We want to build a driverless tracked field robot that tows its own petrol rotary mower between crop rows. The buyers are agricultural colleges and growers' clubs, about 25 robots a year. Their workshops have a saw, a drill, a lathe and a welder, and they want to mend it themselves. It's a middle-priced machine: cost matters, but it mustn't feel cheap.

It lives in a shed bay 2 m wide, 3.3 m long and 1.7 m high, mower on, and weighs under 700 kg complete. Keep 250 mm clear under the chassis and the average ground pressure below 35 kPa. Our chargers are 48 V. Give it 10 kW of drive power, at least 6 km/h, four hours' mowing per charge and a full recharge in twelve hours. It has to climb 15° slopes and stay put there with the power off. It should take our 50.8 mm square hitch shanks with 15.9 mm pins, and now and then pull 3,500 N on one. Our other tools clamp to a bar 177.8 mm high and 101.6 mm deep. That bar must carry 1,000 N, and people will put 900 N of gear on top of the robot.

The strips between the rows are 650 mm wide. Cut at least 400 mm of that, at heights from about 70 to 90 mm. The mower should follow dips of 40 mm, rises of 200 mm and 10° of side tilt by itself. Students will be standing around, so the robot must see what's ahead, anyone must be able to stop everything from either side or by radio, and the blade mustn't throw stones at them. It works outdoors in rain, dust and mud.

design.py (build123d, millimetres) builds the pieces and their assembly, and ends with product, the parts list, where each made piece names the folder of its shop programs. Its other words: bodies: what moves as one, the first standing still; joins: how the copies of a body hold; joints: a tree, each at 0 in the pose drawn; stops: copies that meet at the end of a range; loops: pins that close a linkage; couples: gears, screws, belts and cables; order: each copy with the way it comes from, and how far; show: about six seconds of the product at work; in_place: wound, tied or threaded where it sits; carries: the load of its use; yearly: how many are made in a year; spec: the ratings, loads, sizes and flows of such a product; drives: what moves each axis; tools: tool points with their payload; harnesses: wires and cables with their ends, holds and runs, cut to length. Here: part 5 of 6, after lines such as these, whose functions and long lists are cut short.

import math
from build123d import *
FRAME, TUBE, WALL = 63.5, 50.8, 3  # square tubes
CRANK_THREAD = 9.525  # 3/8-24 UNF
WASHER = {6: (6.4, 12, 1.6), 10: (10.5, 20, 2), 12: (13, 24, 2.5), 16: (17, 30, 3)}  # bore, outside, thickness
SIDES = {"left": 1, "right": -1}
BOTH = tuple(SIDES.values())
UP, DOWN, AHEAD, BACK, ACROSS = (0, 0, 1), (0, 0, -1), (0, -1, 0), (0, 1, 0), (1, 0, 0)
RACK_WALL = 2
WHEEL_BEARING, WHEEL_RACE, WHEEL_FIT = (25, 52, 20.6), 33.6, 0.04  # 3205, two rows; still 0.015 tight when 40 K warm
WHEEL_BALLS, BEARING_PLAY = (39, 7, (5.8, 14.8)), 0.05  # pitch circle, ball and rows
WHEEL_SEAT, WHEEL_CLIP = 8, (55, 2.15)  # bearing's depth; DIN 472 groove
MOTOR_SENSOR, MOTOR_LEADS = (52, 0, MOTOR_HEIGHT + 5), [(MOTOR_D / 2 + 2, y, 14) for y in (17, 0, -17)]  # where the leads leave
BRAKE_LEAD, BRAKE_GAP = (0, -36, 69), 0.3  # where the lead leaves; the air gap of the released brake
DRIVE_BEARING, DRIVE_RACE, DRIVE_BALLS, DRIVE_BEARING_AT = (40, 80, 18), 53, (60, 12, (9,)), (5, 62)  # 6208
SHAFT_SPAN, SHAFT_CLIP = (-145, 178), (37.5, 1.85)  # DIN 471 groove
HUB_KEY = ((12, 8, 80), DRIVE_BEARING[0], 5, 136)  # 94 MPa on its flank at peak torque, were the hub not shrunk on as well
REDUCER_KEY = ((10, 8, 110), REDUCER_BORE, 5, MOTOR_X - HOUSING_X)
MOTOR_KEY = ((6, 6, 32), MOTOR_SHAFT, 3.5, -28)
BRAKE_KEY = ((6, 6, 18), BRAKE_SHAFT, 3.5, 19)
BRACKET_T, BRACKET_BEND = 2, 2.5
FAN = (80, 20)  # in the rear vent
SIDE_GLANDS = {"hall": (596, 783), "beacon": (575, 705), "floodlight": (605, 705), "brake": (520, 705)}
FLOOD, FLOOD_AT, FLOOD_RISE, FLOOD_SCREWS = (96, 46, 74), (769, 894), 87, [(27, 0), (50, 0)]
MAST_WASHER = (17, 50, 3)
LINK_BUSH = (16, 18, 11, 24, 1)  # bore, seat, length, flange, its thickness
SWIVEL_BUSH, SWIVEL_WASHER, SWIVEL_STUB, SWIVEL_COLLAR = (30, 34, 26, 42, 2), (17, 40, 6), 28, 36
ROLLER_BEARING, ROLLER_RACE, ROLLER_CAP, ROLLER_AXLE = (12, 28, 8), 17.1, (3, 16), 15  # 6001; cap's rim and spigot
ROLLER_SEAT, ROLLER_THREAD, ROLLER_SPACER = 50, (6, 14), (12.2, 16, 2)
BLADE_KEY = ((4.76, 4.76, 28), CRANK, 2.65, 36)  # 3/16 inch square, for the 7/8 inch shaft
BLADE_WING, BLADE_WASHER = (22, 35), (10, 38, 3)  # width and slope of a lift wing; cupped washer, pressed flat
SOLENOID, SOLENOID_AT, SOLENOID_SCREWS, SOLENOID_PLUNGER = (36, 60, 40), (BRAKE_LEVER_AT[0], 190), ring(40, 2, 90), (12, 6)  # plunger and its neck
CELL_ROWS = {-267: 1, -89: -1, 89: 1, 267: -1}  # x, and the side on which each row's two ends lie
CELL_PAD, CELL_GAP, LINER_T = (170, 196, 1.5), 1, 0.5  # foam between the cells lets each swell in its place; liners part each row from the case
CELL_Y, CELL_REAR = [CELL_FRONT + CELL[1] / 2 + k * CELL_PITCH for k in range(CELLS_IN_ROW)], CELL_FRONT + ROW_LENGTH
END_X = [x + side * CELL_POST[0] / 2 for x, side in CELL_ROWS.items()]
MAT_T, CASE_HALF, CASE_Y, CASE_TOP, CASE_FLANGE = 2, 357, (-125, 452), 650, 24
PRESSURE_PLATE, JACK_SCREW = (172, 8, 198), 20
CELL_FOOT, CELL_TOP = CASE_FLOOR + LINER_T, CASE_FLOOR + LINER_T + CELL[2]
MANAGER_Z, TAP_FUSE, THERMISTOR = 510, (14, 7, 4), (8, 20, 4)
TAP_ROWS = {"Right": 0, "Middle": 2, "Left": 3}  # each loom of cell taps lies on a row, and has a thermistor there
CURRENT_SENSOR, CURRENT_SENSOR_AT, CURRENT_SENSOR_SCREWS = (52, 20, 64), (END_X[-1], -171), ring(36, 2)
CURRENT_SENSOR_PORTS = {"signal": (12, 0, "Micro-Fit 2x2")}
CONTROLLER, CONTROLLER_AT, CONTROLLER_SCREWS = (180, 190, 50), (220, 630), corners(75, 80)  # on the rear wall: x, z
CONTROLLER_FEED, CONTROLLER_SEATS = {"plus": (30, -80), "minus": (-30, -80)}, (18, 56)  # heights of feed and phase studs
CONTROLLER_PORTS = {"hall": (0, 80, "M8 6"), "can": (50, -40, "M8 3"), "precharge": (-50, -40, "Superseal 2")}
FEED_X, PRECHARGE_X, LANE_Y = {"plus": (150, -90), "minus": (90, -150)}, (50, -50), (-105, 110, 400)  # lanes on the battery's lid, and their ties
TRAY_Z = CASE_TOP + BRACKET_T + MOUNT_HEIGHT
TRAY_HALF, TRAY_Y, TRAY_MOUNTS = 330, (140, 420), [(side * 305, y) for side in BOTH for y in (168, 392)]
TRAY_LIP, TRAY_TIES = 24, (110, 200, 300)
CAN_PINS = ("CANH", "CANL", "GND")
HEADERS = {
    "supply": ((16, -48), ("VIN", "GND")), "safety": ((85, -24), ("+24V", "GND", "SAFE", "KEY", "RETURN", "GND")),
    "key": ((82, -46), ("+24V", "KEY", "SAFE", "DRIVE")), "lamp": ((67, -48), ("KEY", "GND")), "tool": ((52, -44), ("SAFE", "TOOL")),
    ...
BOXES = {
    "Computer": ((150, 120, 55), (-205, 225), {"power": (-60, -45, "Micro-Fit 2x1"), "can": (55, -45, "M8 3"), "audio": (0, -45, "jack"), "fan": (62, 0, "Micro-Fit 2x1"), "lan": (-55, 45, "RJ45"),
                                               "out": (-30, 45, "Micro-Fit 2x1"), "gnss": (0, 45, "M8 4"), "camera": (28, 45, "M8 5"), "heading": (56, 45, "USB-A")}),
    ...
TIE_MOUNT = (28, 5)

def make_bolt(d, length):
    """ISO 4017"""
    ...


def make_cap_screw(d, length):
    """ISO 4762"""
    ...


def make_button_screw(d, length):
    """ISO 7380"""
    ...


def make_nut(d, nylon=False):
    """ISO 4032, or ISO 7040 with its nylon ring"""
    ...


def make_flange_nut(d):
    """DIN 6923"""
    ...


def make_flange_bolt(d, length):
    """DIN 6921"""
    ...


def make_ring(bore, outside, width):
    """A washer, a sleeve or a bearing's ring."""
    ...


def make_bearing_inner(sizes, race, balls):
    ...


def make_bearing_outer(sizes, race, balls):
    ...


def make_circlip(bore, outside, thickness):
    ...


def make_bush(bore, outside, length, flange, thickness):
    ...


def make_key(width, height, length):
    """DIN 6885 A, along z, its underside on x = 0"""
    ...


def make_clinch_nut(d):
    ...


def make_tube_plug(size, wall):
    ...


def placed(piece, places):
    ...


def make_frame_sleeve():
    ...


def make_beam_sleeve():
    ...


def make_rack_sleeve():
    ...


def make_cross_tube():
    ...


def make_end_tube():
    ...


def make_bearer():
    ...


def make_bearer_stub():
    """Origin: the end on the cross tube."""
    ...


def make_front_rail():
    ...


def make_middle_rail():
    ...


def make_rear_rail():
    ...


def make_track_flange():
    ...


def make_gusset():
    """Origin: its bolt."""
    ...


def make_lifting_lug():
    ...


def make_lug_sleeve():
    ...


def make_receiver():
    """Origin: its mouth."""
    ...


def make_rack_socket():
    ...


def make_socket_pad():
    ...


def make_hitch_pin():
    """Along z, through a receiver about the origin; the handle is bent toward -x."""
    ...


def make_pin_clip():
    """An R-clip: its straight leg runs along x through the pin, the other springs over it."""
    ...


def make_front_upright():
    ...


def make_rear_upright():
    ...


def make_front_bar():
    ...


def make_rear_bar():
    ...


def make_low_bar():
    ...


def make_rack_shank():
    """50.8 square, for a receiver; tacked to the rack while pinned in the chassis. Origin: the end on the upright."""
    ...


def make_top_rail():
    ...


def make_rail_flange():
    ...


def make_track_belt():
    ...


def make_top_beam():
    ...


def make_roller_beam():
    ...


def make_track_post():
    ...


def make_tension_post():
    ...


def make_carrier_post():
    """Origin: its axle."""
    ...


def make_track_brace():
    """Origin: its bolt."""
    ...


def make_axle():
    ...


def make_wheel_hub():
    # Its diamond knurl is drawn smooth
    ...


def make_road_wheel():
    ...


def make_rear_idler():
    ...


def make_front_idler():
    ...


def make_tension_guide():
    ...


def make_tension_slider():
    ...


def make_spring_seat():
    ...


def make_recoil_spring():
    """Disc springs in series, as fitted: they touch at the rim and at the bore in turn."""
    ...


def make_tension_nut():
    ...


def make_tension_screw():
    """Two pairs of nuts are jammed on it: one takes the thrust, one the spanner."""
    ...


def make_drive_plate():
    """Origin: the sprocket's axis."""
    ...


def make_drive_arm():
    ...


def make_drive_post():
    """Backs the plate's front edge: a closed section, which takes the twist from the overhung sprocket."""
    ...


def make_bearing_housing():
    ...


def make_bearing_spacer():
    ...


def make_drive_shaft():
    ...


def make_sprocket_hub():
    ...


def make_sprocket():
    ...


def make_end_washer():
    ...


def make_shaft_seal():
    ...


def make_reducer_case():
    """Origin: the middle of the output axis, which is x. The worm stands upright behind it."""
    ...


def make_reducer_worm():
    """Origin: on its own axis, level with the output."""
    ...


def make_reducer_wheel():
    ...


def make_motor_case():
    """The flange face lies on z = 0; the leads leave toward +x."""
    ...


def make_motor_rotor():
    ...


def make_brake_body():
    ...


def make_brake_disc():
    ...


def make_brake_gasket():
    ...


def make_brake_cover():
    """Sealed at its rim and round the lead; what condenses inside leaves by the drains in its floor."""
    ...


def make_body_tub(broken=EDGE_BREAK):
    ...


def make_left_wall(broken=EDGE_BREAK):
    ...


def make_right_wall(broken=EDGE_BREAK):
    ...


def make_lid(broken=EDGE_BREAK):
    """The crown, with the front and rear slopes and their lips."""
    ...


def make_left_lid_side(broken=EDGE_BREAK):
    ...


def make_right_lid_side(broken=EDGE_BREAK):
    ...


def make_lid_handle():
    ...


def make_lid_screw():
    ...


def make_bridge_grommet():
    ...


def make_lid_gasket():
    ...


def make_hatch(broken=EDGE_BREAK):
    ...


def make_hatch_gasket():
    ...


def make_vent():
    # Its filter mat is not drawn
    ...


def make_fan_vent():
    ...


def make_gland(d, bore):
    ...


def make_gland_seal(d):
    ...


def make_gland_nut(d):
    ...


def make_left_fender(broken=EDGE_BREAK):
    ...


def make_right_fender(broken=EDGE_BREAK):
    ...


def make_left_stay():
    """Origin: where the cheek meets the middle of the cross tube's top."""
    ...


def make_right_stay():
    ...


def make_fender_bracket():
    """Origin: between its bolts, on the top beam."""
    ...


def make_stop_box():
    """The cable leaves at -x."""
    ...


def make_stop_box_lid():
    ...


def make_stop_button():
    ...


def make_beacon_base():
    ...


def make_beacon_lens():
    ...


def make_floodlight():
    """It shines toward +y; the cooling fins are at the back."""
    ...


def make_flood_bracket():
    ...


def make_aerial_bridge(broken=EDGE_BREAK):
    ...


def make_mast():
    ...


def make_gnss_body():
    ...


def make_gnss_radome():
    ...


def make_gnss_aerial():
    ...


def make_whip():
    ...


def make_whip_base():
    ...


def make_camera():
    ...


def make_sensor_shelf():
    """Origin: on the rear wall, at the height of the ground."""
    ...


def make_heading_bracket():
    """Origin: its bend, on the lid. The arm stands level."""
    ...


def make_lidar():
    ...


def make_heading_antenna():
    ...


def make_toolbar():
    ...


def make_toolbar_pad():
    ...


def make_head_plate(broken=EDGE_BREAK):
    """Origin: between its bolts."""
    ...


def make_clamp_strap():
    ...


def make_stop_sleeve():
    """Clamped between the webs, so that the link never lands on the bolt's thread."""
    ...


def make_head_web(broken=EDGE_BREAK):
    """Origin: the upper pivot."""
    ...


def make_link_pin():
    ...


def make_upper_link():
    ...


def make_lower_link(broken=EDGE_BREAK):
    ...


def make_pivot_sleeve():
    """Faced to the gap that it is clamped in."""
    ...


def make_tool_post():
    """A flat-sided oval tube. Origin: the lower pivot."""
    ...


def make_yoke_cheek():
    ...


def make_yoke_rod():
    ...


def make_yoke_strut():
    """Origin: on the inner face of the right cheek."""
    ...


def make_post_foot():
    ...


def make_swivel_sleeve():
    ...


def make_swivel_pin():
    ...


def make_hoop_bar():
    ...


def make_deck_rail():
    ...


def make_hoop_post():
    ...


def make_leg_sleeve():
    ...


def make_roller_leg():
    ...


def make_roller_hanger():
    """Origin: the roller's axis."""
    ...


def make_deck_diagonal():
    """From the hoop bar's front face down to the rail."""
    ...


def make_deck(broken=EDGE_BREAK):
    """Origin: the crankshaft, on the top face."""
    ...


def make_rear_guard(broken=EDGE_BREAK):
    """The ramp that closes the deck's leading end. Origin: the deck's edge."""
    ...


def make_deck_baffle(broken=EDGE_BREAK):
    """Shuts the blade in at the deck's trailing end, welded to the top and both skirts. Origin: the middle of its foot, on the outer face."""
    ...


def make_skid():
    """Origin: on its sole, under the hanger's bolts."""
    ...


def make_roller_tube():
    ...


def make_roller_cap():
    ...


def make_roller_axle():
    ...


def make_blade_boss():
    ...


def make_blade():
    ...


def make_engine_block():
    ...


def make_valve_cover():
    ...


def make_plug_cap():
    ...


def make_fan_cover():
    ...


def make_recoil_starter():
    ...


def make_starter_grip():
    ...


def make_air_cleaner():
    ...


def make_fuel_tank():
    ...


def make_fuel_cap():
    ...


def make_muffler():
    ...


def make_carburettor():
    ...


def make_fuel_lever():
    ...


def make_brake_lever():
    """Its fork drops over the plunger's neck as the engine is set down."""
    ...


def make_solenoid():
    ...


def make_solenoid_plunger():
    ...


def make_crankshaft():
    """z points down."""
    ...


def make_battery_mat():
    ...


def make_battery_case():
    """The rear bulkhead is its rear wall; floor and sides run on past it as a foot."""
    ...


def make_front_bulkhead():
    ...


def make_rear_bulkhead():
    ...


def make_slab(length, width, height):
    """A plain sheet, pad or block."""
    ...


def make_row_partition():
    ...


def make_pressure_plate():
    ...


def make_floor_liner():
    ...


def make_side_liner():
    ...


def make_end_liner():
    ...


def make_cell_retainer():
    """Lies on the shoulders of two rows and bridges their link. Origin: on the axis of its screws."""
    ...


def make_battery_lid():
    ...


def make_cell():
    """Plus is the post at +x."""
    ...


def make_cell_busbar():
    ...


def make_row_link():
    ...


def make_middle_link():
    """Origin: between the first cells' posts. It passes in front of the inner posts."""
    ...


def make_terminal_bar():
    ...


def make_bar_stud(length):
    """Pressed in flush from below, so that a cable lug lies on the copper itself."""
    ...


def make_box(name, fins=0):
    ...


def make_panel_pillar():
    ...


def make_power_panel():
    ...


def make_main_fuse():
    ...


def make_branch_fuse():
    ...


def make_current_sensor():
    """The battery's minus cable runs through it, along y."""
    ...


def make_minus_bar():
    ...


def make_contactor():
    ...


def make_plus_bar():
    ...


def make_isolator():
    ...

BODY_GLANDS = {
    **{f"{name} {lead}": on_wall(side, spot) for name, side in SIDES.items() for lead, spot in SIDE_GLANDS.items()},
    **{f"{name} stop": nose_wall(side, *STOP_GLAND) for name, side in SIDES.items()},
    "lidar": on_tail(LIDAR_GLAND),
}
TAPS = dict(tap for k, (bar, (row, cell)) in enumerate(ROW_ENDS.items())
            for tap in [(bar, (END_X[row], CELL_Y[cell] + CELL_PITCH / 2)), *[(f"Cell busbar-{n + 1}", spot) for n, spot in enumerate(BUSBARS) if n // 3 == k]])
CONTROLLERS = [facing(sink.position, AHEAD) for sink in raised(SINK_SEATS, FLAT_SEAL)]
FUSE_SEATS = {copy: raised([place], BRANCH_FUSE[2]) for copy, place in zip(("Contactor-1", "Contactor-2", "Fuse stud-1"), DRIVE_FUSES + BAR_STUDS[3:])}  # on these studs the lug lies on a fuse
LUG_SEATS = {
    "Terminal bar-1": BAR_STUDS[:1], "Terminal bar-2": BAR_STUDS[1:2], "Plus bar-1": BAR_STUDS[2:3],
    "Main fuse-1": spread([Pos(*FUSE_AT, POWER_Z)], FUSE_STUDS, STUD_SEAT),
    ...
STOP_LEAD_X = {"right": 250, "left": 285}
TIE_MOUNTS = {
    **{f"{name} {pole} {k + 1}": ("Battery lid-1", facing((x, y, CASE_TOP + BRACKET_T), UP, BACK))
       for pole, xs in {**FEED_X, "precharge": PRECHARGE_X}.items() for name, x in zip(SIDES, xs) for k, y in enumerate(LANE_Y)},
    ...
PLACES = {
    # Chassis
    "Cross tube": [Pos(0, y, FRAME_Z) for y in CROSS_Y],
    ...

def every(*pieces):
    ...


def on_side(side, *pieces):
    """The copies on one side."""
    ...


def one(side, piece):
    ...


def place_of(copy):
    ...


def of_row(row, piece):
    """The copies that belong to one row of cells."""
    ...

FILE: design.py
# Wiring
# Rails
#   +48V  battery, 16S LiFePO4, 51.2 V 400 Ah > fuse 300 A > isolator > plus bar (70 mm2, 235 A, 370 A for seconds) > two contactors > a fuse 150 A each > controllers (35 mm2, 115 A each)
#         plus bar > fuse 50 A > supply unit (10 mm2): its charge relay feeds the charge socket (40 A); its load relay the 24 V converter and, through a relay each,
#         the 12 V converter and the precharge resistors; each way is fused
#         Neither pole is tied to the chassis.
#   +24V  converter, 7 A > vehicle board, fuse 7.5 A: beacons, floodlights, key switch (off, engine, drive)
#   KEY   +24V through the key switch at engine or drive: pilot lamp, the safety relay's own supply, the 12 V converter's relay
#   SAFE  +24V through the safety relay's first contact: the tool's solenoid. Either stop button, or the radio stop, opens both contacts.
#   DRIVE SAFE through the key switch at drive: contactor coils, precharge relay, brakes. The engine is started with these dead.
#   RETURN the way back to GND of all that hangs on SAFE and DRIVE, through the safety relay's second contact
#         A welded contactor shows as a controller that stays alive on the CAN bus; the brakes are then not released.
#   +12V  converter, 8 A (5 A drawn) > computer > router (PoE for the lidar), GNSS receiver, camera, heading receiver, loudspeaker, fan
# Drivers and inputs
#   motors: a controller each, three phases of 25 mm2 and the Hall lead; brakes, coils, precharge, beacons, floodlights, tool: the board's MOSFETs
#   two-pin plugs at the board: Micro-Fit only for what a stop cuts (brakes, coils, tool); JST VH for beacons and floodlights, JST XA for the pilot lamp, Mini-Fit for the supply
#   stop buttons: two channels each to the safety relay; CAN: computer, board, controllers, battery manager, tool socket
#   cells: seventeen fused taps, three thermistors and the current sensor to the battery manager, which opens the charge relay or the load relay (and with it the contactors) by the protection lead

FREE_LENGTHS = {
    "Battery plus": [80, 85],
    "Battery minus": [80, 93],
    "Fuse link": [330],
    "Isolator link": [265],
    "Supply plus": [68],
    "Supply minus": [145],
    "Charge lead": [220],
    "24 V converter lead": [160],
    "12 V converter lead": [160],
    "24 V lead": [405, 250, 185],
    "12 V lead": [400, 250, 150],
    "Coil loom": [300, 280, 380, 155, 225, 225, 230],
    "Protection lead": [320, 155, 180, 235],
    "Current sensor lead": [325, 280],
    "Fan lead": [345, 225],
    "Right cell taps": [280, 170, 130, 240, 215, 85, 160, 85],
    "Middle cell taps": [205, 170, 130, 215, 85, 160, 85, 210, 310, 255],
    "Left cell taps": [300, 170, 130, 120, 130, 120, 185, 270],
    "Left feed": [190, 225, 300, 480],
    "Left return": [135, 225, 300, 480],
    "Left precharge": [405, 220, 295, 310],
    "Left phase U": [265, 98],
    "Left phase V": [240, 78],
    "Left phase W": [215, 60],
    "Left Hall lead": [265, 200],
    "Left CAN lead": [510],
    "Left brake lead": [210, 105, 215, 240, 300, 43],
    "Left beacon lead": [225, 105, 265, 310, 150],
    "Left floodlight lead": [250, 105, 285, 265, 185],
    "Left stop lead": [340, 225, 280, 320, 200, 45],
    "Right feed": [190, 225, 300, 480],
    "Right return": [135, 225, 300, 480],
    "Right precharge": [405, 220, 295, 390],
    "Right phase U": [265, 98],
    "Right phase V": [240, 78],
    "Right phase W": [215, 60],
    "Right Hall lead": [265, 200],
    "Right CAN lead": [470],
    "Right brake lead": [210, 105, 215, 240, 300, 43],
    "Right beacon lead": [225, 105, 265, 310, 150],
    "Right floodlight lead": [250, 105, 285, 265, 185],
    "Right stop lead": [340, 225, 270, 545, 320, 200, 45],
    "Panel loom": [370, 360, 350, 355, 435, 225, 290, 340, 195, 365, 170, 215, 300],
    "Tool lead": [335, 565, 265, 330, 135],
    "Computer CAN lead": [200],
    "Battery CAN lead": [270, 235, 275, 165],
    "Safety lead": [155],
    "Router supply": [165],
    "Network lead": [185],
    "Heading lead": [420],
    "Lidar lead": [140, 250, 345, 385],
    "Heading aerial lead": [170, 630],
    "Safety relay aerial lead": [51, 530],
    "Router aerial lead": [51, 470],
    "Camera lead": [63, 560],
    "GNSS lead": [145, 61, 510],
}
GLAND_CABLE, THIN_CABLE = 5.7, 4.9  # diameters that the glands grip
CAN_COLOURS, WIRE_COLOURS = ("yellow", "green", "black"), ("red", "black", "orange", "violet", "blue", "grey")


def vector(value):
    return [round(v, 3) + 0 for v in value]


def socket_end(copy, place, sockets, name, height, **more):
    x, y, plug = sockets[name]
    return {"on": copy, "by": plug, "at": vector((place * Pos(x, y, height)).position), "out": vector(Plane(place).z_dir), "row": ACROSS, "keyed": "labelled", **more}


def box_end(box, name, **more):
    return socket_end(f"{box}-1", PLACES[box][0], BOXES[box][2], name, BOXES[box][0][2], **more)


def board_end(name, **more):
    return {"board": "Vehicle board-1", "ref": f"J{list(HEADERS).index(name) + 1}", "keyed": "labelled", **more}


def lug_end(copy, k, out):
    seat = Plane({**LUG_SEATS, **FUSE_SEATS}[copy][k])
    return {"on": copy, "by": "ring M8", "at": vector(seat.origin), "out": vector((Vector(out) - seat.z_dir * seat.z_dir.dot(Vector(out))).normalized()), "row": vector(seat.z_dir), "fitted_in_place": True}


def own_end(copy, at, out, by="lead", **more):
    """An end given in its piece's own coordinates."""
    place = place_of(copy)
    return {"on": copy, "by": by, "at": vector(place.from_local_coords(at)), "out": vector((place.from_local_coords(out) - place.origin).normalized()), **more}


def gland(copy, grip=8):
    place = place_of(copy)
    return {"by": copy, "at": vector(place.from_local_coords((0, 0, grip))), "along": vector(place.z_dir)}


def body_gland(name):
    return gland(every("Body gland")[list(BODY_GLANDS).index(name)])


def tie(name, d=GLAND_CABLE):
    copy = every("Tie mount")[list(TIE_MOUNTS).index(name)]
    place = place_of(copy)
    return {"tie": copy, "at": vector(place.from_local_coords((0, 0, TIE_MOUNT[1] + d / 2 + 0.2))), "along": vector(place.x_dir)}


def tray_tie(x, edge, d, face=1):
    """At the tray's front (0) or rear (1) lip: on its outer face (1), its top (0) or its inner face (-1)."""
    y, z = BRACKET_T / 2 + face * (BRACKET_T + d + 0.4) / 2, -3 if face else d / 2 + 0.2
    return {"tie": "Electronics tray-1", "at": [x, TRAY_Y[edge] + (2 * edge - 1) * y, TRAY_Z + TRAY_LIP + z], "along": ACROSS}


def mounts_on(*copies):
    return [mount for mount, (copy, _) in zip(every("Tie mount"), TIE_MOUNTS.values()) if copy in copies]


def harness(name, ends, holds, runs, after="Mount screw-1", cover=None, **conductors):
    """Runs list ends, holds and points; the free lengths go in between."""
    lengths = iter(FREE_LENGTHS.get(name, ()))
    runs = [[item for stop in run[:-1] for item in ((stop, next(lengths, 0)) if isinstance(stop, str) else (stop,))] + run[-1:] for run in runs]
    return {"name": name, "after": after, "ends": ends, "holds": holds, "runs": [{"via": run, "cover": cover} if cover else run for run in runs], **conductors}


def lead(name, start, way, end, **more):
    """A harness of one run from end a to end b; way lists its holds and points."""
    holds = {f"hold {k}": stop for k, stop in enumerate(way) if isinstance(stop, dict)}
    return harness(name, {"a": start, "b": end}, holds, [["a", *[f"hold {k}" if isinstance(stop, dict) else stop for k, stop in enumerate(way)], "b"]], **more)


def wires(nets, size, amps, colours=WIRE_COLOURS, start="a", end="b"):
    return [[net, f"{start}.{k + 1}", f"{end}.{k + 1}", f"{size} {colour}", amps] for k, (net, colour) in enumerate(zip(nets, colours))]


def cable(kind, d, nets=(), amps=0.1, colours=("brown", "white", "blue", "black", "grey", "pink"), start="a", end="b"):
    cores = [[net, str(k + 1), str(k + 1), colour, amps] for k, (net, colour) in enumerate(zip(nets, colours))]
    return [{"kind": kind, "d": d, "from": start, "to": end, **({"cores": cores} if cores else {"amps": amps})}]


def can_cable(**ends):
    return cable("3x0.25 screened twisted cable", THIN_CABLE, CAN_PINS, colours=CAN_COLOURS, **ends)


def cell_taps(name, plug_x):
    """One plug of the battery manager, and its leads to a thermistor and to the bars of one or two rows."""
    row, n = TAP_ROWS[name], list(TAP_ROWS).index(name)
    x, cells, third = list(CELL_ROWS)[row], of_row(row, "Cell"), lambda x: (x >= END_X[1]) + (x > END_X[2])
    fuses = {k: fuse for k, (fuse, spot) in enumerate(list(zip(every("Tap fuse"), TAPS.values()))[::-1]) if third(spot[0]) == n}
    spots = {k: place_of(fuse).origin for k, fuse in fuses.items()}
    holds = {hold: {"by": "tape", "on": cells[k], "at": [x + 22, CELL_Y[k] - 12, CELL_TOP + 3.2], "along": BACK} for hold, k in (("front", 0), ("rear", 3))}
    ends = {"plug": {"on": "Battery manager-1", "by": f"JST XH {len(fuses) + 2}", "at": [plug_x, CASE_Y[0] + 14, MANAGER_Z + BOXES["Battery manager"][0][1] / 2], "out": UP, "row": ACROSS, "keyed": "labelled"},
            "thermistor": own_end(every("Thermistor")[n], (0, -THERMISTOR[1] / 2, THERMISTOR[2] / 2), AHEAD), **{f"tap {k}": own_end(fuse, (0, 0, TAP_FUSE[2]), UP, "solder") for k, fuse in fuses.items()}}
    runs = [["plug", ((plug_x + x) / 2, CASE_Y[0] + 16, CELL_TOP - 14), (x + 22, CASE_Y[0] + 44, CELL_TOP + 20), "front"], ["front", "rear"], ["rear", "thermistor"],
            *[["front" if spot.Y < CELL_Y[3] else "rear", ((spot.X + x + 22) / 2, spot.Y - 6, CELL_TOP + 29), f"tap {k}"] for k, spot in spots.items()]]
    pins = [*[(f"CELL{k}", f"tap {k}.1") for k in fuses], *[(f"{name} NTC {pin}", f"thermistor.{pin}") for pin in (1, 2)]]
    return harness(f"{name} cell taps", ends, holds, runs, "Cell screw-1", "braid", wires=[[net, f"plug.{k + 1}", pin, "AWG24 silicone white", 0.2] for k, (net, pin) in enumerate(pins)])


def drive_harnesses(name, side):
    """Feeds, phases, Hall lead, precharge and CAN of one track drive; its brake and lamps; its stop button."""
    k, title, motor, at = list(SIDES).index(name), name.capitalize(), one(side, "Motor case"), lambda x, y, z: (side * x, y, z)
    controller, laid, middle = one(side, "Controller"), "Case screw-1", side * CONTROLLER_AT[0]
    port = lambda use, **more: socket_end(controller, CONTROLLERS[k], CONTROLLER_PORTS, use, CONTROLLER[2], **more)
    on_lid = lambda use, d: [tie(f"{name} {use} {n}", d) for n in range(1, len(LANE_Y) + 1)]
    dip = lambda pole: [(FEED_X[pole][k], 480, 630), (middle + CONTROLLER_FEED[pole][0], 640, 480)]
    loads = {"brake": (own_end(one(side, "Brake body"), BRAKE_LEAD, AHEAD), 1.25, [at(455, 520, 660)], [at(450, 525, 415), at(540, 555, 345), gland(one(side, "Brake gland"))]),
             "beacon": (own_end(one(side, "Beacon base"), (0, -37, 12), AHEAD), 0.25, [], [at(795, 595, 698)]),
             "floodlight": (own_end(one(side, "Floodlight"), (0, -FLOOD[1] / 2, 0), AHEAD), 0.75, [], [at(720, 645, 730)])}
    return [
        lead(f"{title} feed", lug_end(one(side, "Contactor"), 0, BACK), on_lid("plus", 10.1) + dip("plus"), lug_end(controller, 0, DOWN), after=laid, wires=wires([f"{name} feed"], "35 mm2 silicone", 115)),
        lead(f"{title} return", lug_end("Minus bar-1", k + 1, BACK), on_lid("minus", 10.1) + dip("minus"), lug_end(controller, 1, DOWN), after=laid, wires=wires(["B-"], "35 mm2 silicone", 115, ["black"])),
        lead(f"{title} precharge", box_end("Supply unit", name), [(15 + side * 70, -390, 700), at(55, -240, 695), *on_lid("precharge", 5), (middle - 50, 570, 610)], port("precharge"),
             after=laid, cover="sleeve", wires=wires([f"{name} precharge", "B-"], "0.75 mm2", 2)),
        *[lead(f"{title} phase {phase}", lug_end(controller, n + 2, (side, 0, 0)), [gland(on_side(side, "Motor gland")[n])], own_end(motor, MOTOR_LEADS[::side][n], ACROSS, "screw"),
               wires=wires([f"{name} {phase}"], "25 mm2 silicone", 120, ["black"])) for n, phase in enumerate("UVW")],
        lead(f"{title} Hall lead", port("hall", fitted_in_place=True), [at(250, 580, 750), body_gland(f"{name} hall"), at(455, 575, 820), at(462, 598, 878)], own_end(motor, MOTOR_SENSOR, ACROSS, "M8 6"),
             cables=cable("6x0.25 blue cable", GLAND_CABLE, [f"{name} {core}" for core in ("5V", "0V", "Hall A", "Hall B", "Hall C", "winding temperature")])),
        lead(f"{title} CAN lead", board_end(f"{name} can"), [at(25, 380, 750), (middle + 30, 560, 640)], port("can"), cables=can_cable()),
        *[lead(f"{title} {load} lead", board_end(f"{name} {load}", fitted_in_place=True),
               [(HEADERS[f"{name} {load}"][0][0], 365, 735), at(125, TRAY_Y[1] + 12 * n - 19, 715), *[tray_tie(side * x, 1, GLAND_CABLE, n - 1) for x in TRAY_TIES[1:]], at(TRAY_HALF + 15, TRAY_Y[1] + 8 * (n - 1), 698), at(355, 465, 700), at(355, SIDE_GLANDS[load][0] - 25, 705),
                body_gland(f"{name} {load}"), *down, tie(f"{name} {load}"), *onward], end, cables=cable("2x0.75 cable", GLAND_CABLE, HEADERS[f"{name} {load}"][1], amps))
          for n, (load, (end, amps, down, onward)) in enumerate(loads.items())],
        lead(f"{title} stop lead", box_end("Safety relay", f"{name} stop", fitted_in_place=True),
             [(250 + side * 20, 145, 795), tie(f"{name} stop lid"), (STOP_LEAD_X[name], -145, 640), tie(f"{name} stop case"), *([(270, -205, 440)], [(225, -220, 420), tie("right stop floor")])[k], at(345, -250, 464), body_gland(f"{name} stop"),
              at(600, -190, 480), tie(f"{name} stop"), at(630, -95, 645), gland(one(side, "Stop gland"))], own_end(one(side, "Stop box lid"), (-12, 0, 26), (-1, 0, 0), "screw"),
             cables=cable("4x0.5 cable", GLAND_CABLE, [f"{name} stop {core}" for core in (11, 12, 21, 22)])),
    ]

def coil_loom():
    """From the board to the contactors' coils and the supply unit's relays."""
    loads = {**{f"{name} coil": own_end(one(side, "Contactor"), (-side * 29, 0, 30), (-side, 0, 0)) for name, side in SIDES.items()}, "relays": box_end("Supply unit", "relays")}
    ways = {"left coil": [(70, -275, 655)], "right coil": [(-12, -275, 655)], "relays": [(58, -360, 690), (10, -250, 695)]}
    runs = [*[[use, *ways[use], "front"] for use in loads], ["front", "rear"], *[["rear", (HEADERS[use][0][0], 185, 735), f"{use} plug"] for use in loads]]
    return harness("Coil loom", {**loads, **{f"{use} plug": board_end(use) for use in loads}}, {spot: tie(f"coils {spot}", 7) for spot in ("front", "rear")}, runs, cover="braid",
                   wires=[wire for use in loads for wire in wires(HEADERS[use][1], "0.75 mm2", 0.2, start=f"{use} plug", end=use)])


def power_harnesses():
    main, supply = "70 mm2 silicone", lambda use: box_end("Supply unit", use)
    return [
        lead("Battery plus", lug_end("Terminal bar-1", 0, AHEAD), [gland("Pole gland-1")], lug_end("Main fuse-1", 0, BACK), after="Pillar screw-1", wires=wires(["B+"], main, 235)),
        lead("Battery minus", lug_end("Terminal bar-2", 0, AHEAD), [gland("Pole gland-2")], lug_end("Minus bar-1", 0, BACK), after="Pillar screw-1", wires=wires(["B-"], main, 235, ["black"])),
        lead("Fuse link", lug_end("Main fuse-1", 1, AHEAD), [(-272, -400, 665)], lug_end("Isolator-1", 1, AHEAD), wires=wires(["fused"], main, 235)),
        lead("Isolator link", lug_end("Isolator-1", 0, AHEAD), [(-275, -320, 725)], lug_end("Plus bar-1", 0, (-1, 0, 0)), wires=wires(["+48V"], main, 235)),
        lead("Supply plus", lug_end("Fuse stud-1", 0, AHEAD), [], lug_end("Supply unit-1", 0, BACK), wires=wires(["supply"], "10 mm2 silicone", 40)),
        lead("Supply minus", lug_end("Minus bar-1", 3, AHEAD), [], lug_end("Supply unit-1", 1, BACK), wires=wires(["B-"], "10 mm2 silicone", 40, ["black"])),
        lead("Charge lead", own_end("Charge socket-1", (0, 0, -32), DOWN), [(80, -425, 740)], supply("charge"), cover="sleeve", wires=wires(["charge", "B-"], "6 mm2 silicone", 40)),
        *[lead(f"{volts} V converter lead", supply(str(volts)), [(x, -450, 673)], box_end(f"Converter {volts} V", "in"), cover="twisted", wires=wires([f"converter {volts}", "B-"], "1 mm2", 4)) for volts, x in ((24, 112), (12, -82))],
        lead("24 V lead", box_end("Converter 24 V", "out"), [(130, -330, 705), tie("24 V", 5), (170, 95, 700), tray_tie(TRAY_TIES[0], 0, 5), (30, 165, 725)], board_end("supply"), cover="sleeve", wires=wires(HEADERS["supply"][1], "1.3 mm2", 6)),
        lead("12 V lead", box_end("Converter 12 V", "out"), [(-125, -330, 705), tie("12 V", 5), (-135, 100, 705), tray_tie(-TRAY_TIES[1], 0, 5), (-262, 140, 755)], box_end("Computer", "power"), cover="sleeve", wires=wires(["+12V", "GND"], "0.75 mm2", 5)),
        coil_loom(),
        lead("Protection lead", own_end("Battery manager-1", (-110, 25, 18), (-1, 0, 0)),
             [(-250, -79, 495), (-303, -79, 570), gland("Manager gland-2"), tie("protection rear", THIN_CABLE), (-250, -344, 593), tie("protection front", THIN_CABLE), (-85, -354, 600), (-55, -370, 645), (-25, -388, 685)],
             box_end("Supply unit", "protection", fitted_in_place=True), after="Pillar screw-1", cables=cable("4x0.25 screened cable", THIN_CABLE, ("charge relay+", "charge relay-", "load relay+", "load relay-"))),
        lead("Current sensor lead", own_end("Battery manager-1", (110, 0, 18), ACROSS), [(270, -79, 515), (323, -79, 570), gland("Manager gland-3"), (310, -215, 625), (240, -190, 705)],
             socket_end("Current sensor-1", PLACES["Current sensor"][0], CURRENT_SENSOR_PORTS, "signal", CURRENT_SENSOR[2], fitted_in_place=True),
             after="Pillar screw-1", cables=cable("4x0.25 screened cable", THIN_CABLE, ("sensor 5V", "sensor 0V", "current fine", "current coarse"))),
        lead("Fan lead", own_end("Fan vent-1", (34, -34, -FAN[1]), DOWN), [(-68, 425, 710), tie("fan", 4), (-112, 330, 705), (-128, 250, 765)], box_end("Computer", "fan"),
             cover="sleeve", wires=wires(["fan", "GND"], "0.34 mm2", 0.4)),
        *[cell_taps(name, plug_x) for name, plug_x in zip(TAP_ROWS, (-60, 10, 80))],
    ]


def panel_harnesses():
    """The loom to key switch, pilot lamp, loudspeaker and tool sockets, and the mower's own lead, which unplugs with it."""
    fittings = {"key": own_end("Key switch-1", (0, 0, -30), DOWN), "lamp": own_end("Pilot lamp-1", (0, 0, -30), DOWN),
                "tool": own_end("Tool power socket-1", (0, 0, -16), DOWN), "tool can": own_end("Tool socket-1", (0, 0, -16), DOWN)}
    ends = {**fittings, **{f"{use} plug": board_end(use) for use in fittings}, "speaker": own_end("Speaker-1", (0, 0, -30), DOWN), "speaker plug": box_end("Computer", "audio")}
    holds = {spot: tie(f"loom {spot}", 11) for spot in ("lid", "case", "floor", "panel")}
    runs = [*[[f"{use} plug", (HEADERS[use][0][0], 190, 745), (20, 90, 700), "lid"] for use in fittings], ["speaker plug", (-150, 150, 790), (5, 70, 715), "lid"],
            ["lid", (16, -145, 640), "case", (18, -165, 430), "floor", (32, -490, 460), "panel"], ["floor", (60, -430, 450), "tool can"], ["floor", (150, -400, 420), (270, -450, 455), "tool"],
            ["panel", (10, -460, 715), "key"], ["panel", (15, -450, 745), "lamp"], ["panel", (90, -490, 690), (225, -455, 745), "speaker"]]
    circuits = {**{use: (HEADERS[use][1], f"{size} mm2", amps) for use, size, amps in (("key", 0.75, 3), ("lamp", 0.5, 0.1), ("tool", 0.75, 0.5))}, "speaker": (("sound+", "sound-"), "0.34 mm2", 0.3)}
    return [
        harness("Panel loom", ends, holds, runs, cover="braid", cables=can_cable(start="tool can plug", end="tool can"),
                wires=[wire for use, circuit in circuits.items() for wire in wires(*circuit, start=f"{use} plug", end=use)]),
        lead("Tool lead", own_end("Tool power socket-1", (0, 0, 14), UP, "M12 4", keyed="B-coded"),
             [(255, -612, 445), (170, -605, 424), (85, -650, 450), tie("tool rack"), (40, -980, 440), tie("tool post"), (55, -1345, 430), (95, -1352, 362), tie("tool hoop"), (200, -1385, 290), (150, -1415, 180), tie("tool deck")],
             own_end("Solenoid-1", (0, SOLENOID[1] / 2, SOLENOID[2] / 2), BACK), after=mounts_on("Deck-1")[0], cables=cable("2x0.75 red cable", GLAND_CABLE, HEADERS["tool"][1], 0.5)),
    ]


def data_harnesses():
    computer, threaded = lambda use, **more: box_end("Computer", use, **more), {"fitted_in_place": True}
    with_lid = {**threaded, "after": "@lid"}
    return [
        lead("Computer CAN lead", computer("can"), [(-115, 215, 795)], board_end("computer can"), cables=can_cable()),
        lead("Battery CAN lead", own_end("Battery manager-1", (-110, 0, 18), (-1, 0, 0)), [(-230, -77, 530), (-272, -77, 580), gland("Manager gland-1"), (-262, -190, 640), tie("battery can", THIN_CABLE),
             (-200, 100, 690), tray_tie(-TRAY_TIES[0], 0, THIN_CABLE), (-65, 170, 730)], board_end("battery can", **threaded), cables=can_cable()),
        lead("Safety lead", box_end("Safety relay", "board"), [(125, 250, 765)], board_end("safety"), cover="sleeve", wires=wires(HEADERS["safety"][1], "0.75 mm2", 3.5)),
        lead("Router supply", computer("out"), [(-227, 325, 770)], box_end("Router", "power"), cover="twisted", wires=wires(["+12V", "GND"], "0.5 mm2", 1.2)),
        lead("Network lead", computer("lan"), [(-252, 325, 795)], box_end("Router", "lan"), cables=cable("Cat6", GLAND_CABLE)),
        lead("Heading lead", computer("heading"), [(-90, 285, 805), (120, 345, 790)], box_end("Heading receiver", "usb"), cables=cable("USB cable", 4, amps=0.2)),
        lead("Lidar lead", own_end("Lidar-1", (-30, 0, 22), (-1, 0, 0)), [body_gland("lidar"), (-215, 590, 420), tie("lidar floor"), (-10, 480, 440), tie("lidar case"), (-20, 445, 735), (-155, 395, 785)],
             box_end("Router", "lidar", **threaded), cables=cable("Cat6", GLAND_CABLE)),
        # The lid's leads hang in loops, so that it can be slid 250 back to reach their plugs over the rear wall.
        lead("Heading aerial lead", own_end("Heading antenna-1", (40, 0, 10), DOWN, "SMA"), [gland("Lid gland-5"), (-100, 540, 830), (150, 450, 850)], box_end("Heading receiver", "aerial", **with_lid),
             after="Bridge screw-1", cables=cable("coax", THIN_CABLE)),
        *[lead(f"{box} aerial lead", own_end(one(side, "Whip base"), (0, 0, -10), DOWN), [gland(f"Lid gland-{k + 1}"), (side * 130, 420, 900), (side * 210, 380, 820)], box_end(box, "aerial", **with_lid), after="Bridge screw-1", cables=cable("coax", THIN_CABLE))
          for k, (side, box) in enumerate(zip(BOTH, ("Safety relay", "Router")))],
        lead("Camera lead", own_end("Camera-1", (0, 0, 0), DOWN), [gland("Lid gland-3"), (-20, 330, 870), (-150, 290, 880)], computer("camera", **with_lid), after="Bridge screw-1", cables=cable("USB cable", THIN_CABLE, amps=0.4)),
        lead("GNSS lead", own_end("GNSS body-1", (42, 0, 10), DOWN, "M8 4"), [(10, 282, 1135), gland("Bridge grommet-1", 0), gland("Lid gland-4"), (-20, 200, 880), (-180, 220, 880)], computer("gnss", **with_lid), after="Bridge screw-1", cables=cable("4x0.25 screened cable", THIN_CABLE, ("+12V", "TX>RX", "GND", "RX>TX"), 0.3)),
    ]


if __name__ == "__main__":
    assembly = Compound(children=[
        *placed(make_cross_tube(), PLACES["Cross tube"]),  # Cross tube
        *placed(make_end_tube(), PLACES["End tube"]),  # End tube
        *placed(make_bearer(), PLACES["Bearer"]),  # Bearer
        *placed(make_bearer_stub(), PLACES["Bearer stub"]),  # Bearer stub
        *placed(make_front_rail(), PLACES["Front rail"]),  # Front rail
        *placed(make_middle_rail(), PLACES["Middle rail"]),  # Middle rail
        *placed(make_rear_rail(), PLACES["Rear rail"]),  # Rear rail
        *placed(make_frame_sleeve(), PLACES["Frame sleeve"]),  # Frame sleeve
        *placed(make_track_flange(), PLACES["Track flange"]),  # Track flange
        *placed(make_gusset(), PLACES["Gusset"]),  # Gusset
        *placed(make_lifting_lug(), PLACES["Lifting lug"]),  # Lifting lug
        *placed(make_lug_sleeve(), PLACES["Lug sleeve"]),  # Lug sleeve
        *placed(make_bolt(12, 100), PLACES["Lug bolt"]),  # Lug bolt
        *placed(make_nut(12, True), PLACES["Lug nut"]),  # Lug nut
        *placed(make_receiver(), PLACES["Receiver"]),  # Receiver
        *placed(make_rack_socket(), PLACES["Rack socket"]),  # Rack socket
        *placed(make_socket_pad(), PLACES["Socket pad"]),  # Socket pad
        *placed(make_tube_plug(FRAME, WALL), PLACES["Chassis plug"]),  # Chassis plug
        *placed(make_hitch_pin(), PLACES["Hitch pin"]),  # Hitch pin
        *placed(make_pin_clip(), PLACES["Pin clip"]),  # Pin clip
        *placed(make_front_upright(), PLACES["Front upright"]),  # Front upright
        *placed(make_rear_upright(), PLACES["Rear upright"]),  # Rear upright
        *placed(make_front_bar(), PLACES["Front bar"]),  # Front bar
        *placed(make_rear_bar(), PLACES["Rear bar"]),  # Rear bar
        *placed(make_low_bar(), PLACES["Low bar"]),  # Low bar
        *placed(make_rack_shank(), PLACES["Rack shank"]),  # Rack shank
        *placed(make_top_rail(), PLACES["Top rail"]),  # Top rail
        *placed(make_rail_flange(), PLACES["Rail flange"]),  # Rail flange
        *placed(make_rack_sleeve(), PLACES["Rack sleeve"]),  # Rack sleeve
        *placed(make_tube_plug(TUBE, RACK_WALL), PLACES["Rack plug"]),  # Rack plug
        *placed(make_ring(*WASHER[12]), PLACES["Rail washer"]),  # Rail washer
        *placed(make_bolt(12, 80), PLACES["Rail bolt"]),  # Rail bolt
        *placed(make_nut(12, True), PLACES["Rail nut"]),  # Rail nut
        *placed(make_nut(12), PLACES["Socket nut"]),  # Socket nut
        *placed(make_bolt(12, 20), PLACES["Socket clamp bolt"]),  # Socket clamp bolt
        *placed(make_top_beam(), PLACES["Top beam"]),  # Top beam
        *placed(make_beam_sleeve(), PLACES["Beam sleeve"]),  # Beam sleeve
        *placed(make_roller_beam(), PLACES["Roller beam"]),  # Roller beam
        *placed(make_track_post(), PLACES["Track post"]),  # Track post
        *placed(make_tension_post(), PLACES["Tension post"]),  # Tension post
        *placed(make_carrier_post(), PLACES["Carrier post"]),  # Carrier post
        *placed(make_track_brace(), PLACES["Track brace"]),  # Track brace
        *placed(make_drive_arm(), PLACES["Drive arm"]),  # Drive arm
        *placed(make_drive_plate(), PLACES["Drive plate"]),  # Drive plate
        *placed(make_drive_post(), PLACES["Drive post"]),  # Drive post
        *placed(make_tube_plug(FRAME, WALL), PLACES["Post plug"]),  # Post plug
        *placed(make_tube_plug(FRAME, WALL), PLACES["Beam plug"]),  # Beam plug
        *placed(make_bolt(12, 90), PLACES["Track bolt"]),  # Track bolt
        *placed(make_bolt(12, 30), PLACES["Brace bolt"]),  # Brace bolt
        *placed(make_nut(12, True), PLACES["Track nut"]),  # Track nut
        *placed(make_axle(), PLACES["Axle"]),  # Axle
        *placed(make_road_wheel(), PLACES["Road wheel"]),  # Road wheel
        *placed(make_rear_idler(), PLACES["Rear idler"]),  # Rear idler
        *placed(make_front_idler(), PLACES["Front idler"]),  # Front idler
        *placed(make_wheel_hub(), PLACES["Wheel hub"]),  # Wheel hub
        *placed(make_bearing_outer(WHEEL_BEARING, WHEEL_RACE, WHEEL_BALLS), PLACES["Wheel bearing outer"]),  # Wheel bearing outer
        *placed(make_bearing_inner(WHEEL_BEARING, WHEEL_RACE, WHEEL_BALLS), PLACES["Wheel bearing inner"]),  # Wheel bearing inner
        *placed(make_circlip(46, WHEEL_CLIP[0], 2), PLACES["Wheel circlip"]),  # Wheel circlip
        *placed(make_flange_nut(16), PLACES["Axle nut"]),  # Axle nut
        *placed(make_track_belt(), PLACES["Track belt"]),  # Track belt
        *placed(make_tension_guide(), PLACES["Tension guide"]),  # Tension guide
        *placed(make_tension_slider(), PLACES["Tension slider"]),  # Tension slider
        *placed(make_spring_seat(), PLACES["Spring seat"]),  # Spring seat
        *placed(make_recoil_spring(), PLACES["Recoil spring"]),  # Recoil spring
        *placed(make_tension_nut(), PLACES["Tension nut"]),  # Tension nut
        *placed(make_cap_screw(8, 8), PLACES["Tension peg"]),  # Tension peg
        *placed(make_tension_screw(), PLACES["Tension screw"]),  # Tension screw
        *placed(make_ring(*WASHER[16]), PLACES["Thrust washer"]),  # Thrust washer
        *placed(make_nut(16), PLACES["Thrust nut"]),  # Thrust nut
        *placed(make_nut(16), PLACES["Lock nut"]),  # Lock nut
        *placed(make_nut(16), PLACES["Spanner nut"]),  # Spanner nut
        *placed(make_bearing_housing(), PLACES["Bearing housing"]),  # Bearing housing
        *placed(make_bearing_outer(DRIVE_BEARING, DRIVE_RACE, DRIVE_BALLS), PLACES["Drive bearing outer"]),  # Drive bearing outer
        *placed(make_bearing_inner(DRIVE_BEARING, DRIVE_RACE, DRIVE_BALLS), PLACES["Drive bearing inner"]),  # Drive bearing inner
        *placed(make_bearing_spacer(), PLACES["Bearing spacer"]),  # Bearing spacer
        *placed(make_shaft_seal(), PLACES["Shaft seal"]),  # Shaft seal
        *placed(make_drive_shaft(), PLACES["Drive shaft"]),  # Drive shaft
        *placed(make_circlip(SHAFT_CLIP[0], 47, 1.75), PLACES["Shaft circlip"]),  # Shaft circlip
        *placed(make_key(*HUB_KEY[0]), PLACES["Hub key"]),  # Hub key
        *placed(make_key(*REDUCER_KEY[0]), PLACES["Reducer key"]),  # Reducer key
        *placed(make_sprocket_hub(), PLACES["Sprocket hub"]),  # Sprocket hub
        *placed(make_sprocket(), PLACES["Sprocket"]),  # Sprocket
        *placed(make_cap_screw(10, 25), PLACES["Sprocket screw"]),  # Sprocket screw
        *placed(make_end_washer(), PLACES["End washer"]),  # End washer
        *placed(make_bolt(12, 30), PLACES["End bolt"]),  # End bolt
        *placed(make_cap_screw(10, 40), PLACES["Housing screw"]),  # Housing screw
        *placed(make_reducer_case(), PLACES["Reducer case"]),  # Reducer case
        *placed(make_reducer_worm(), PLACES["Reducer worm"]),  # Reducer worm
        *placed(make_reducer_wheel(), PLACES["Reducer wheel"]),  # Reducer wheel
        *placed(make_motor_case(), PLACES["Motor case"]),  # Motor case
        *placed(make_motor_rotor(), PLACES["Motor rotor"]),  # Motor rotor
        *placed(make_key(*MOTOR_KEY[0]), PLACES["Motor key"]),  # Motor key
        *placed(make_cap_screw(8, 30), PLACES["Motor screw"]),  # Motor screw
        *placed(make_brake_body(), PLACES["Brake body"]),  # Brake body
        *placed(make_brake_disc(), PLACES["Brake disc"]),  # Brake disc
        *placed(make_key(*BRAKE_KEY[0]), PLACES["Brake key"]),  # Brake key
        *placed(make_cap_screw(6, 70), PLACES["Brake screw"]),  # Brake screw
        *placed(make_brake_gasket(), PLACES["Brake gasket"]),  # Brake gasket
        *placed(make_brake_cover(), PLACES["Brake cover"]),  # Brake cover
        *placed(make_cap_screw(5, 16), PLACES["Brake cover screw"]),  # Brake cover screw
        *placed(make_gland(12, 5.8), PLACES["Brake gland"]),  # Brake gland
        *placed(make_gland_seal(12), PLACES["Brake gland seal"]),  # Brake gland seal
        *placed(make_gland_nut(12), PLACES["Brake gland nut"]),  # Brake gland nut
        *placed(make_body_tub(), PLACES["Body tub"]),  # Body tub
        *placed(make_left_wall(), PLACES["Left wall"]),  # Left wall
        *placed(make_right_wall(), PLACES["Right wall"]),  # Right wall
        *placed(make_lid(), PLACES["Lid"]),  # Lid
        *placed(make_left_lid_side(), PLACES["Left lid side"]),  # Left lid side
        *placed(make_right_lid_side(), PLACES["Right lid side"]),  # Right lid side
        *placed(make_lid_handle(), PLACES["Lid handle"]),  # Lid handle
        *placed(make_button_screw(5, 10), PLACES["Handle screw"]),  # Handle screw
        *placed(make_lid_gasket(), PLACES["Lid gasket"]),  # Lid gasket
        *placed(make_hatch_gasket(), PLACES["Hatch gasket"]),  # Hatch gasket
        *placed(make_hatch(), PLACES["Hatch"]),  # Hatch
        *placed(make_clinch_nut(5), PLACES["Body clinch nut"]),  # Body clinch nut
        *placed(make_lid_screw(), PLACES["Lid screw"]),  # Lid screw
        *placed(make_button_screw(5, 12), PLACES["Hatch screw"]),  # Hatch screw
        *placed(make_button_screw(5, 8), PLACES["Shelf screw"]),  # Shelf screw
        *placed(make_bolt(8, 80), PLACES["Floor bolt"]),  # Floor bolt
        *placed(make_nut(8, True), PLACES["Floor nut"]),  # Floor nut
        *placed(make_vent(), PLACES["Vent"]),  # Vent
        *placed(make_fan_vent(), PLACES["Fan vent"]),  # Fan vent
        *placed(make_cap_screw(4, 10), PLACES["Vent screw"]),  # Vent screw
        *placed(make_gland(16, 9), PLACES["Motor gland"]),  # Motor gland
        *placed(make_gland_seal(16), PLACES["Motor gland seal"]),  # Motor gland seal
        *placed(make_gland_nut(16), PLACES["Motor gland nut"]),  # Motor gland nut
        *placed(make_gland(12, 5.8), PLACES["Body gland"]),  # Body gland
        *placed(make_gland_seal(12), PLACES["Body gland seal"]),  # Body gland seal
        *placed(make_gland_nut(12), PLACES["Body gland nut"]),  # Body gland nut
        *placed(make_left_fender(), PLACES["Left fender"]),  # Left fender
        *placed(make_right_fender(), PLACES["Right fender"]),  # Right fender
        *placed(make_left_stay(), PLACES["Left stay"]),  # Left stay
        *placed(make_right_stay(), PLACES["Right stay"]),  # Right stay
        *placed(make_fender_bracket(), PLACES["Fender bracket"]),  # Fender bracket
        *placed(make_bolt(8, 80), PLACES["Stay bolt"]),  # Stay bolt
        *placed(make_nut(8, True), PLACES["Stay bolt nut"]),  # Stay bolt nut
        *placed(make_bolt(8, 16), PLACES["Stay screw"]),  # Stay screw
        *placed(make_nut(8, True), PLACES["Stay screw nut"]),  # Stay screw nut
        *placed(make_bolt(8, 16), PLACES["Cheek screw"]),  # Cheek screw
        *placed(make_nut(8), PLACES["Cheek nut"]),  # Cheek nut
        *placed(make_bolt(12, 90), PLACES["Bracket bolt"]),  # Bracket bolt
        *placed(make_nut(12, True), PLACES["Bracket nut"]),  # Bracket nut
        *placed(make_stop_box(), PLACES["Stop box"]),  # Stop box
        *placed(make_stop_box_lid(), PLACES["Stop box lid"]),  # Stop box lid
        *placed(make_stop_button(), PLACES["Stop button"]),  # Stop button
        *placed(make_gland(12, 5.8), PLACES["Stop gland"]),  # Stop gland
        *placed(make_beacon_base(), PLACES["Beacon base"]),  # Beacon base
        *placed(make_beacon_lens(), PLACES["Beacon lens"]),  # Beacon lens
        *placed(make_button_screw(5, 12), PLACES["Fender screw"]),  # Fender screw
        *placed(make_floodlight(), PLACES["Floodlight"]),  # Floodlight
        *placed(make_flood_bracket(), PLACES["Flood bracket"]),  # Flood bracket
        *placed(make_cap_screw(6, 16), PLACES["Flood screw"]),  # Flood screw
        *placed(make_button_screw(5, 12), PLACES["Flood foot screw"]),  # Flood foot screw
        *placed(make_clinch_nut(5), PLACES["Fender clinch nut"]),  # Fender clinch nut
        *placed(make_aerial_bridge(), PLACES["Aerial bridge"]),  # Aerial bridge
        *placed(make_button_screw(5, 8), PLACES["Bridge screw"]),  # Bridge screw
        *placed(make_clinch_nut(5), PLACES["Lid clinch nut"]),  # Lid clinch nut
        *placed(make_gland(12, 5), PLACES["Lid gland"]),  # Lid gland
        *placed(make_gland_seal(12), PLACES["Lid gland seal"]),  # Lid gland seal
        *placed(make_bridge_grommet(), PLACES["Bridge grommet"]),  # Bridge grommet
        *placed(make_gland_nut(12), PLACES["Lid gland nut"]),  # Lid gland nut
        *placed(make_mast(), PLACES["Mast"]),  # Mast
        *placed(make_ring(*MAST_WASHER), PLACES["Mast washer"]),  # Mast washer
        *placed(make_nut(16), PLACES["Mast nut"]),  # Mast nut
        *placed(make_gnss_body(), PLACES["GNSS body"]),  # GNSS body
        *placed(make_gnss_radome(), PLACES["GNSS radome"]),  # GNSS radome
        *placed(make_gnss_aerial(), PLACES["GNSS aerial"]),  # GNSS aerial
        *placed(make_whip(), PLACES["Whip"]),  # Whip
        *placed(make_whip_base(), PLACES["Whip base"]),  # Whip base
        *placed(make_gland_nut(12), PLACES["Whip nut"]),  # Whip nut
        *placed(make_camera(), PLACES["Camera"]),  # Camera
        *placed(make_cap_screw(4, 10), PLACES["Camera screw"]),  # Camera screw
        *placed(make_sensor_shelf(), PLACES["Sensor shelf"]),  # Sensor shelf
        *placed(make_lidar(), PLACES["Lidar"]),  # Lidar
        *placed(make_cap_screw(4, 10), PLACES["Lidar screw"]),  # Lidar screw
        *placed(make_heading_bracket(), PLACES["Heading bracket"]),  # Heading bracket
        *placed(make_button_screw(5, 8), PLACES["Heading screw"]),  # Heading screw
        *placed(make_clinch_nut(5), PLACES["Heading clinch nut"]),  # Heading clinch nut
        *placed(make_heading_antenna(), PLACES["Heading antenna"]),  # Heading antenna
        *placed(make_toolbar(), PLACES["Toolbar"]),  # Toolbar
        *placed(make_toolbar_pad(), PLACES["Toolbar pad"]),  # Toolbar pad
        *placed(make_bolt(12, 70), PLACES["Toolbar bolt"]),  # Toolbar bolt
        *placed(make_head_plate(), PLACES["Head plate"]),  # Head plate
        *placed(make_head_web(), PLACES["Head web"]),  # Head web
        *placed(make_clamp_strap(), PLACES["Clamp strap"]),  # Clamp strap
        *placed(make_bolt(12, 140), PLACES["Clamp bolt"]),  # Clamp bolt
        *placed(make_nut(12, True), PLACES["Clamp nut"]),  # Clamp nut
        *placed(make_link_pin(), PLACES["Link pin"]),  # Link pin
        *placed(make_upper_link(), PLACES["Upper link"]),  # Upper link
        *placed(make_lower_link(), PLACES["Lower link"]),  # Lower link
        *placed(make_bush(*LINK_BUSH), PLACES["Upper bush"]),  # Upper bush
        *placed(make_bush(*LINK_BUSH), PLACES["Lower bush"]),  # Lower bush
        *placed(make_pivot_sleeve(), PLACES["Pivot sleeve"]),  # Pivot sleeve
        *placed(make_stop_sleeve(), PLACES["Stop sleeve"]),  # Stop sleeve
        *placed(make_bolt(12, 70), PLACES["Pivot bolt"]),  # Pivot bolt
        *placed(make_nut(12, True), PLACES["Pivot nut"]),  # Pivot nut
        *placed(make_flange_nut(12), PLACES["Link nut"]),  # Link nut
        *placed(make_tool_post(), PLACES["Tool post"]),  # Tool post
        *placed(make_yoke_cheek(), PLACES["Yoke cheek"]),  # Yoke cheek
        *placed(make_yoke_rod(), PLACES["Yoke rod"]),  # Yoke rod
        *placed(make_yoke_strut(), PLACES["Yoke strut"]),  # Yoke strut
        *placed(make_post_foot(), PLACES["Post foot"]),  # Post foot
        *placed(make_swivel_sleeve(), PLACES["Swivel sleeve"]),  # Swivel sleeve
        *placed(make_bush(*SWIVEL_BUSH), PLACES["Swivel bush"]),  # Swivel bush
        *placed(make_swivel_pin(), PLACES["Swivel pin"]),  # Swivel pin
        *placed(make_ring(*SWIVEL_WASHER), PLACES["Swivel washer"]),  # Swivel washer
        *placed(make_flange_nut(16), PLACES["Swivel nut"]),  # Swivel nut
        *placed(make_hoop_bar(), PLACES["Hoop bar"]),  # Hoop bar
        *placed(make_hoop_post(), PLACES["Hoop post"]),  # Hoop post
        *placed(make_deck_rail(), PLACES["Deck rail"]),  # Deck rail
        *placed(make_deck_diagonal(), PLACES["Deck diagonal"]),  # Deck diagonal
        *placed(make_roller_leg(), PLACES["Roller leg"]),  # Roller leg
        *placed(make_leg_sleeve(), PLACES["Leg sleeve"]),  # Leg sleeve
        *placed(make_deck(), PLACES["Deck"]),  # Deck
        *placed(make_rear_guard(), PLACES["Rear guard"]),  # Rear guard
        *placed(make_deck_baffle(), PLACES["Deck baffle"]),  # Deck baffle
        *placed(make_skid(), PLACES["Skid"]),  # Skid
        *placed(make_roller_tube(), PLACES["Roller tube"]),  # Roller tube
        *placed(make_roller_cap(), PLACES["Roller cap"]),  # Roller cap
        *placed(make_ring(ROLLER_RACE + 0.1, *ROLLER_BEARING[1:]), PLACES["Roller bearing outer"]),  # Roller bearing outer
        *placed(make_ring(ROLLER_BEARING[0], ROLLER_RACE, ROLLER_BEARING[2]), PLACES["Roller bearing inner"]),  # Roller bearing inner
        *placed(make_roller_axle(), PLACES["Roller axle"]),  # Roller axle
        *placed(make_ring(*ROLLER_SPACER), PLACES["Roller spacer"]),  # Roller spacer
        *placed(make_roller_hanger(), PLACES["Roller hanger"]),  # Roller hanger
        *placed(make_bolt(6, 16), PLACES["Roller bolt"]),  # Roller bolt
        *placed(make_bolt(6, 50), PLACES["Hanger bolt"]),  # Hanger bolt
        *placed(make_nut(6, True), PLACES["Hanger nut"]),  # Hanger nut
        *placed(make_engine_block(), PLACES["Engine block"]),  # Engine block
        *placed(make_valve_cover(), PLACES["Engine valve cover"]),  # Engine valve cover
        *placed(make_plug_cap(), PLACES["Engine plug cap"]),  # Engine plug cap
        *placed(make_fan_cover(), PLACES["Engine fan cover"]),  # Engine fan cover
        *placed(make_recoil_starter(), PLACES["Engine starter"]),  # Engine starter
        *placed(make_starter_grip(), PLACES["Engine starter grip"]),  # Engine starter grip
        *placed(make_air_cleaner(), PLACES["Engine air cleaner"]),  # Engine air cleaner
        *placed(make_fuel_tank(), PLACES["Engine tank"]),  # Engine tank
        *placed(make_fuel_cap(), PLACES["Engine fuel cap"]),  # Engine fuel cap
        *placed(make_muffler(), PLACES["Engine muffler"]),  # Engine muffler
        *placed(make_carburettor(), PLACES["Engine carburettor"]),  # Engine carburettor
        *placed(make_fuel_lever(), PLACES["Engine fuel lever"]),  # Engine fuel lever
        *placed(make_brake_lever(), PLACES["Engine brake lever"]),  # Engine brake lever
        *placed(make_crankshaft(), PLACES["Engine crankshaft"]),  # Engine crankshaft
        *placed(make_bolt(8, 20), PLACES["Engine bolt"]),  # Engine bolt
        *placed(make_solenoid(), PLACES["Solenoid"]),  # Solenoid
        *placed(make_solenoid_plunger(), PLACES["Solenoid plunger"]),  # Solenoid plunger
        *placed(make_button_screw(5, 10), PLACES["Solenoid screw"]),  # Solenoid screw
        *placed(make_key(*BLADE_KEY[0]), PLACES["Blade key"]),  # Blade key
        *placed(make_blade_boss(), PLACES["Blade boss"]),  # Blade boss
        *placed(make_blade(), PLACES["Blade"]),  # Blade
        *placed(make_bolt(5, 12), PLACES["Blade screw"]),  # Blade screw
        *placed(make_ring(*BLADE_WASHER), PLACES["Blade washer"]),  # Blade washer
        *placed(make_bolt(CRANK_THREAD, 31.75), PLACES["Blade bolt"]),  # Blade bolt
        *placed(make_battery_mat(), PLACES["Battery mat"]),  # Battery mat
        *placed(make_battery_case(), PLACES["Battery case"]),  # Battery case
        *placed(make_front_bulkhead(), PLACES["Front bulkhead"]),  # Front bulkhead
        *placed(make_rear_bulkhead(), PLACES["Rear bulkhead"]),  # Rear bulkhead
        *placed(make_row_partition(), PLACES["Row partition"]),  # Row partition
        *placed(make_pressure_plate(), PLACES["Pressure plate"]),  # Pressure plate
        *placed(make_clinch_nut(6), PLACES["Jack nut"]),  # Jack nut
        *placed(make_bolt(6, JACK_SCREW), PLACES["Jack screw"]),  # Jack screw
        *placed(make_slab(*CELL_PAD), PLACES["Cell pad"]),  # Cell pad
        *placed(make_floor_liner(), PLACES["Floor liner"]),  # Floor liner
        *placed(make_side_liner(), PLACES["Side liner"]),  # Side liner
        *placed(make_end_liner(), PLACES["End liner"]),  # End liner
        *placed(make_ring(*WASHER[10]), PLACES["Case spacer"]),  # Case spacer
        *placed(make_clinch_nut(5), PLACES["Case clinch nut"]),  # Case clinch nut
        *placed(make_bolt(8, 80), PLACES["Case bolt"]),  # Case bolt
        *placed(make_gland(20, 13.4), PLACES["Pole gland"]),  # Pole gland
        *placed(make_gland_nut(20), PLACES["Pole gland nut"]),  # Pole gland nut
        *placed(make_gland(12, 5), PLACES["Manager gland"]),  # Manager gland
        *placed(make_gland_nut(12), PLACES["Manager gland nut"]),  # Manager gland nut
        *placed(make_box("Battery manager"), PLACES["Battery manager"]),  # Battery manager
        *placed(make_cap_screw(4, 10), PLACES["Manager screw"]),  # Manager screw
        *placed(make_cell(), PLACES["Cell"]),  # Cell
        *placed(make_cell_busbar(), PLACES["Cell busbar"]),  # Cell busbar
        *placed(make_row_link(), PLACES["Row link"]),  # Row link
        *placed(make_middle_link(), PLACES["Middle link"]),  # Middle link
        *placed(make_terminal_bar(), PLACES["Terminal bar"]),  # Terminal bar
        *placed(make_slab(*TAP_FUSE), PLACES["Tap fuse"]),  # Tap fuse
        *placed(make_slab(*THERMISTOR), PLACES["Thermistor"]),  # Thermistor
        *placed(make_cell_retainer(), PLACES["Cell retainer"]),  # Cell retainer
        *placed(make_flange_bolt(6, 20), PLACES["Retainer screw"]),  # Retainer screw
        *placed(make_flange_bolt(6, 12), PLACES["Cell screw"]),  # Cell screw
        *placed(make_bar_stud(20), PLACES["Bar stud"]),  # Bar stud
        *placed(make_bar_stud(25), PLACES["Fuse stud"]),  # Fuse stud
        *placed(make_flange_nut(8), PLACES["Plus bar nut"]),  # Plus bar nut
        *placed(make_flange_nut(8), PLACES["Terminal nut"]),  # Terminal nut
        *placed(make_battery_lid(), PLACES["Battery lid"]),  # Battery lid
        *placed(make_clinch_nut(6), PLACES["Deck clinch nut"]),  # Deck clinch nut
        *placed(make_button_screw(5, 8), PLACES["Case screw"]),  # Case screw
        *placed(make_panel_pillar(), PLACES["Panel pillar"]),  # Panel pillar
        *placed(make_bolt(6, 12), PLACES["Pillar screw"]),  # Pillar screw
        *placed(make_power_panel(), PLACES["Power panel"]),  # Power panel
        *placed(make_ring(*WASHER[6]), PLACES["Power panel washer"]),  # Power panel washer
        *placed(make_bolt(6, 20), PLACES["Power panel screw"]),  # Power panel screw
        *placed(make_main_fuse(), PLACES["Main fuse"]),  # Main fuse
        *placed(make_branch_fuse(), PLACES["Drive fuse"]),  # Drive fuse
        *placed(make_branch_fuse(), PLACES["Supply fuse"]),  # Supply fuse
        *placed(make_flange_nut(8), PLACES["Fuse nut"]),  # Fuse nut
        *placed(make_current_sensor(), PLACES["Current sensor"]),  # Current sensor
        *placed(make_minus_bar(), PLACES["Minus bar"]),  # Minus bar
        *placed(make_contactor(), PLACES["Contactor"]),  # Contactor
        *placed(make_plus_bar(), PLACES["Plus bar"]),  # Plus bar
        *placed(make_box("Supply unit"), PLACES["Supply unit"]),  # Supply unit
        *placed(make_box("Converter 24 V", 7), PLACES["Converter 24 V"]),  # Converter 24 V
        *placed(make_box("Converter 12 V", 7), PLACES["Converter 12 V"]),  # Converter 12 V
        *placed(make_cap_screw(4, 16), PLACES["Power screw"]),  # Power screw
        *placed(make_isolator(), PLACES["Isolator"]),  # Isolator
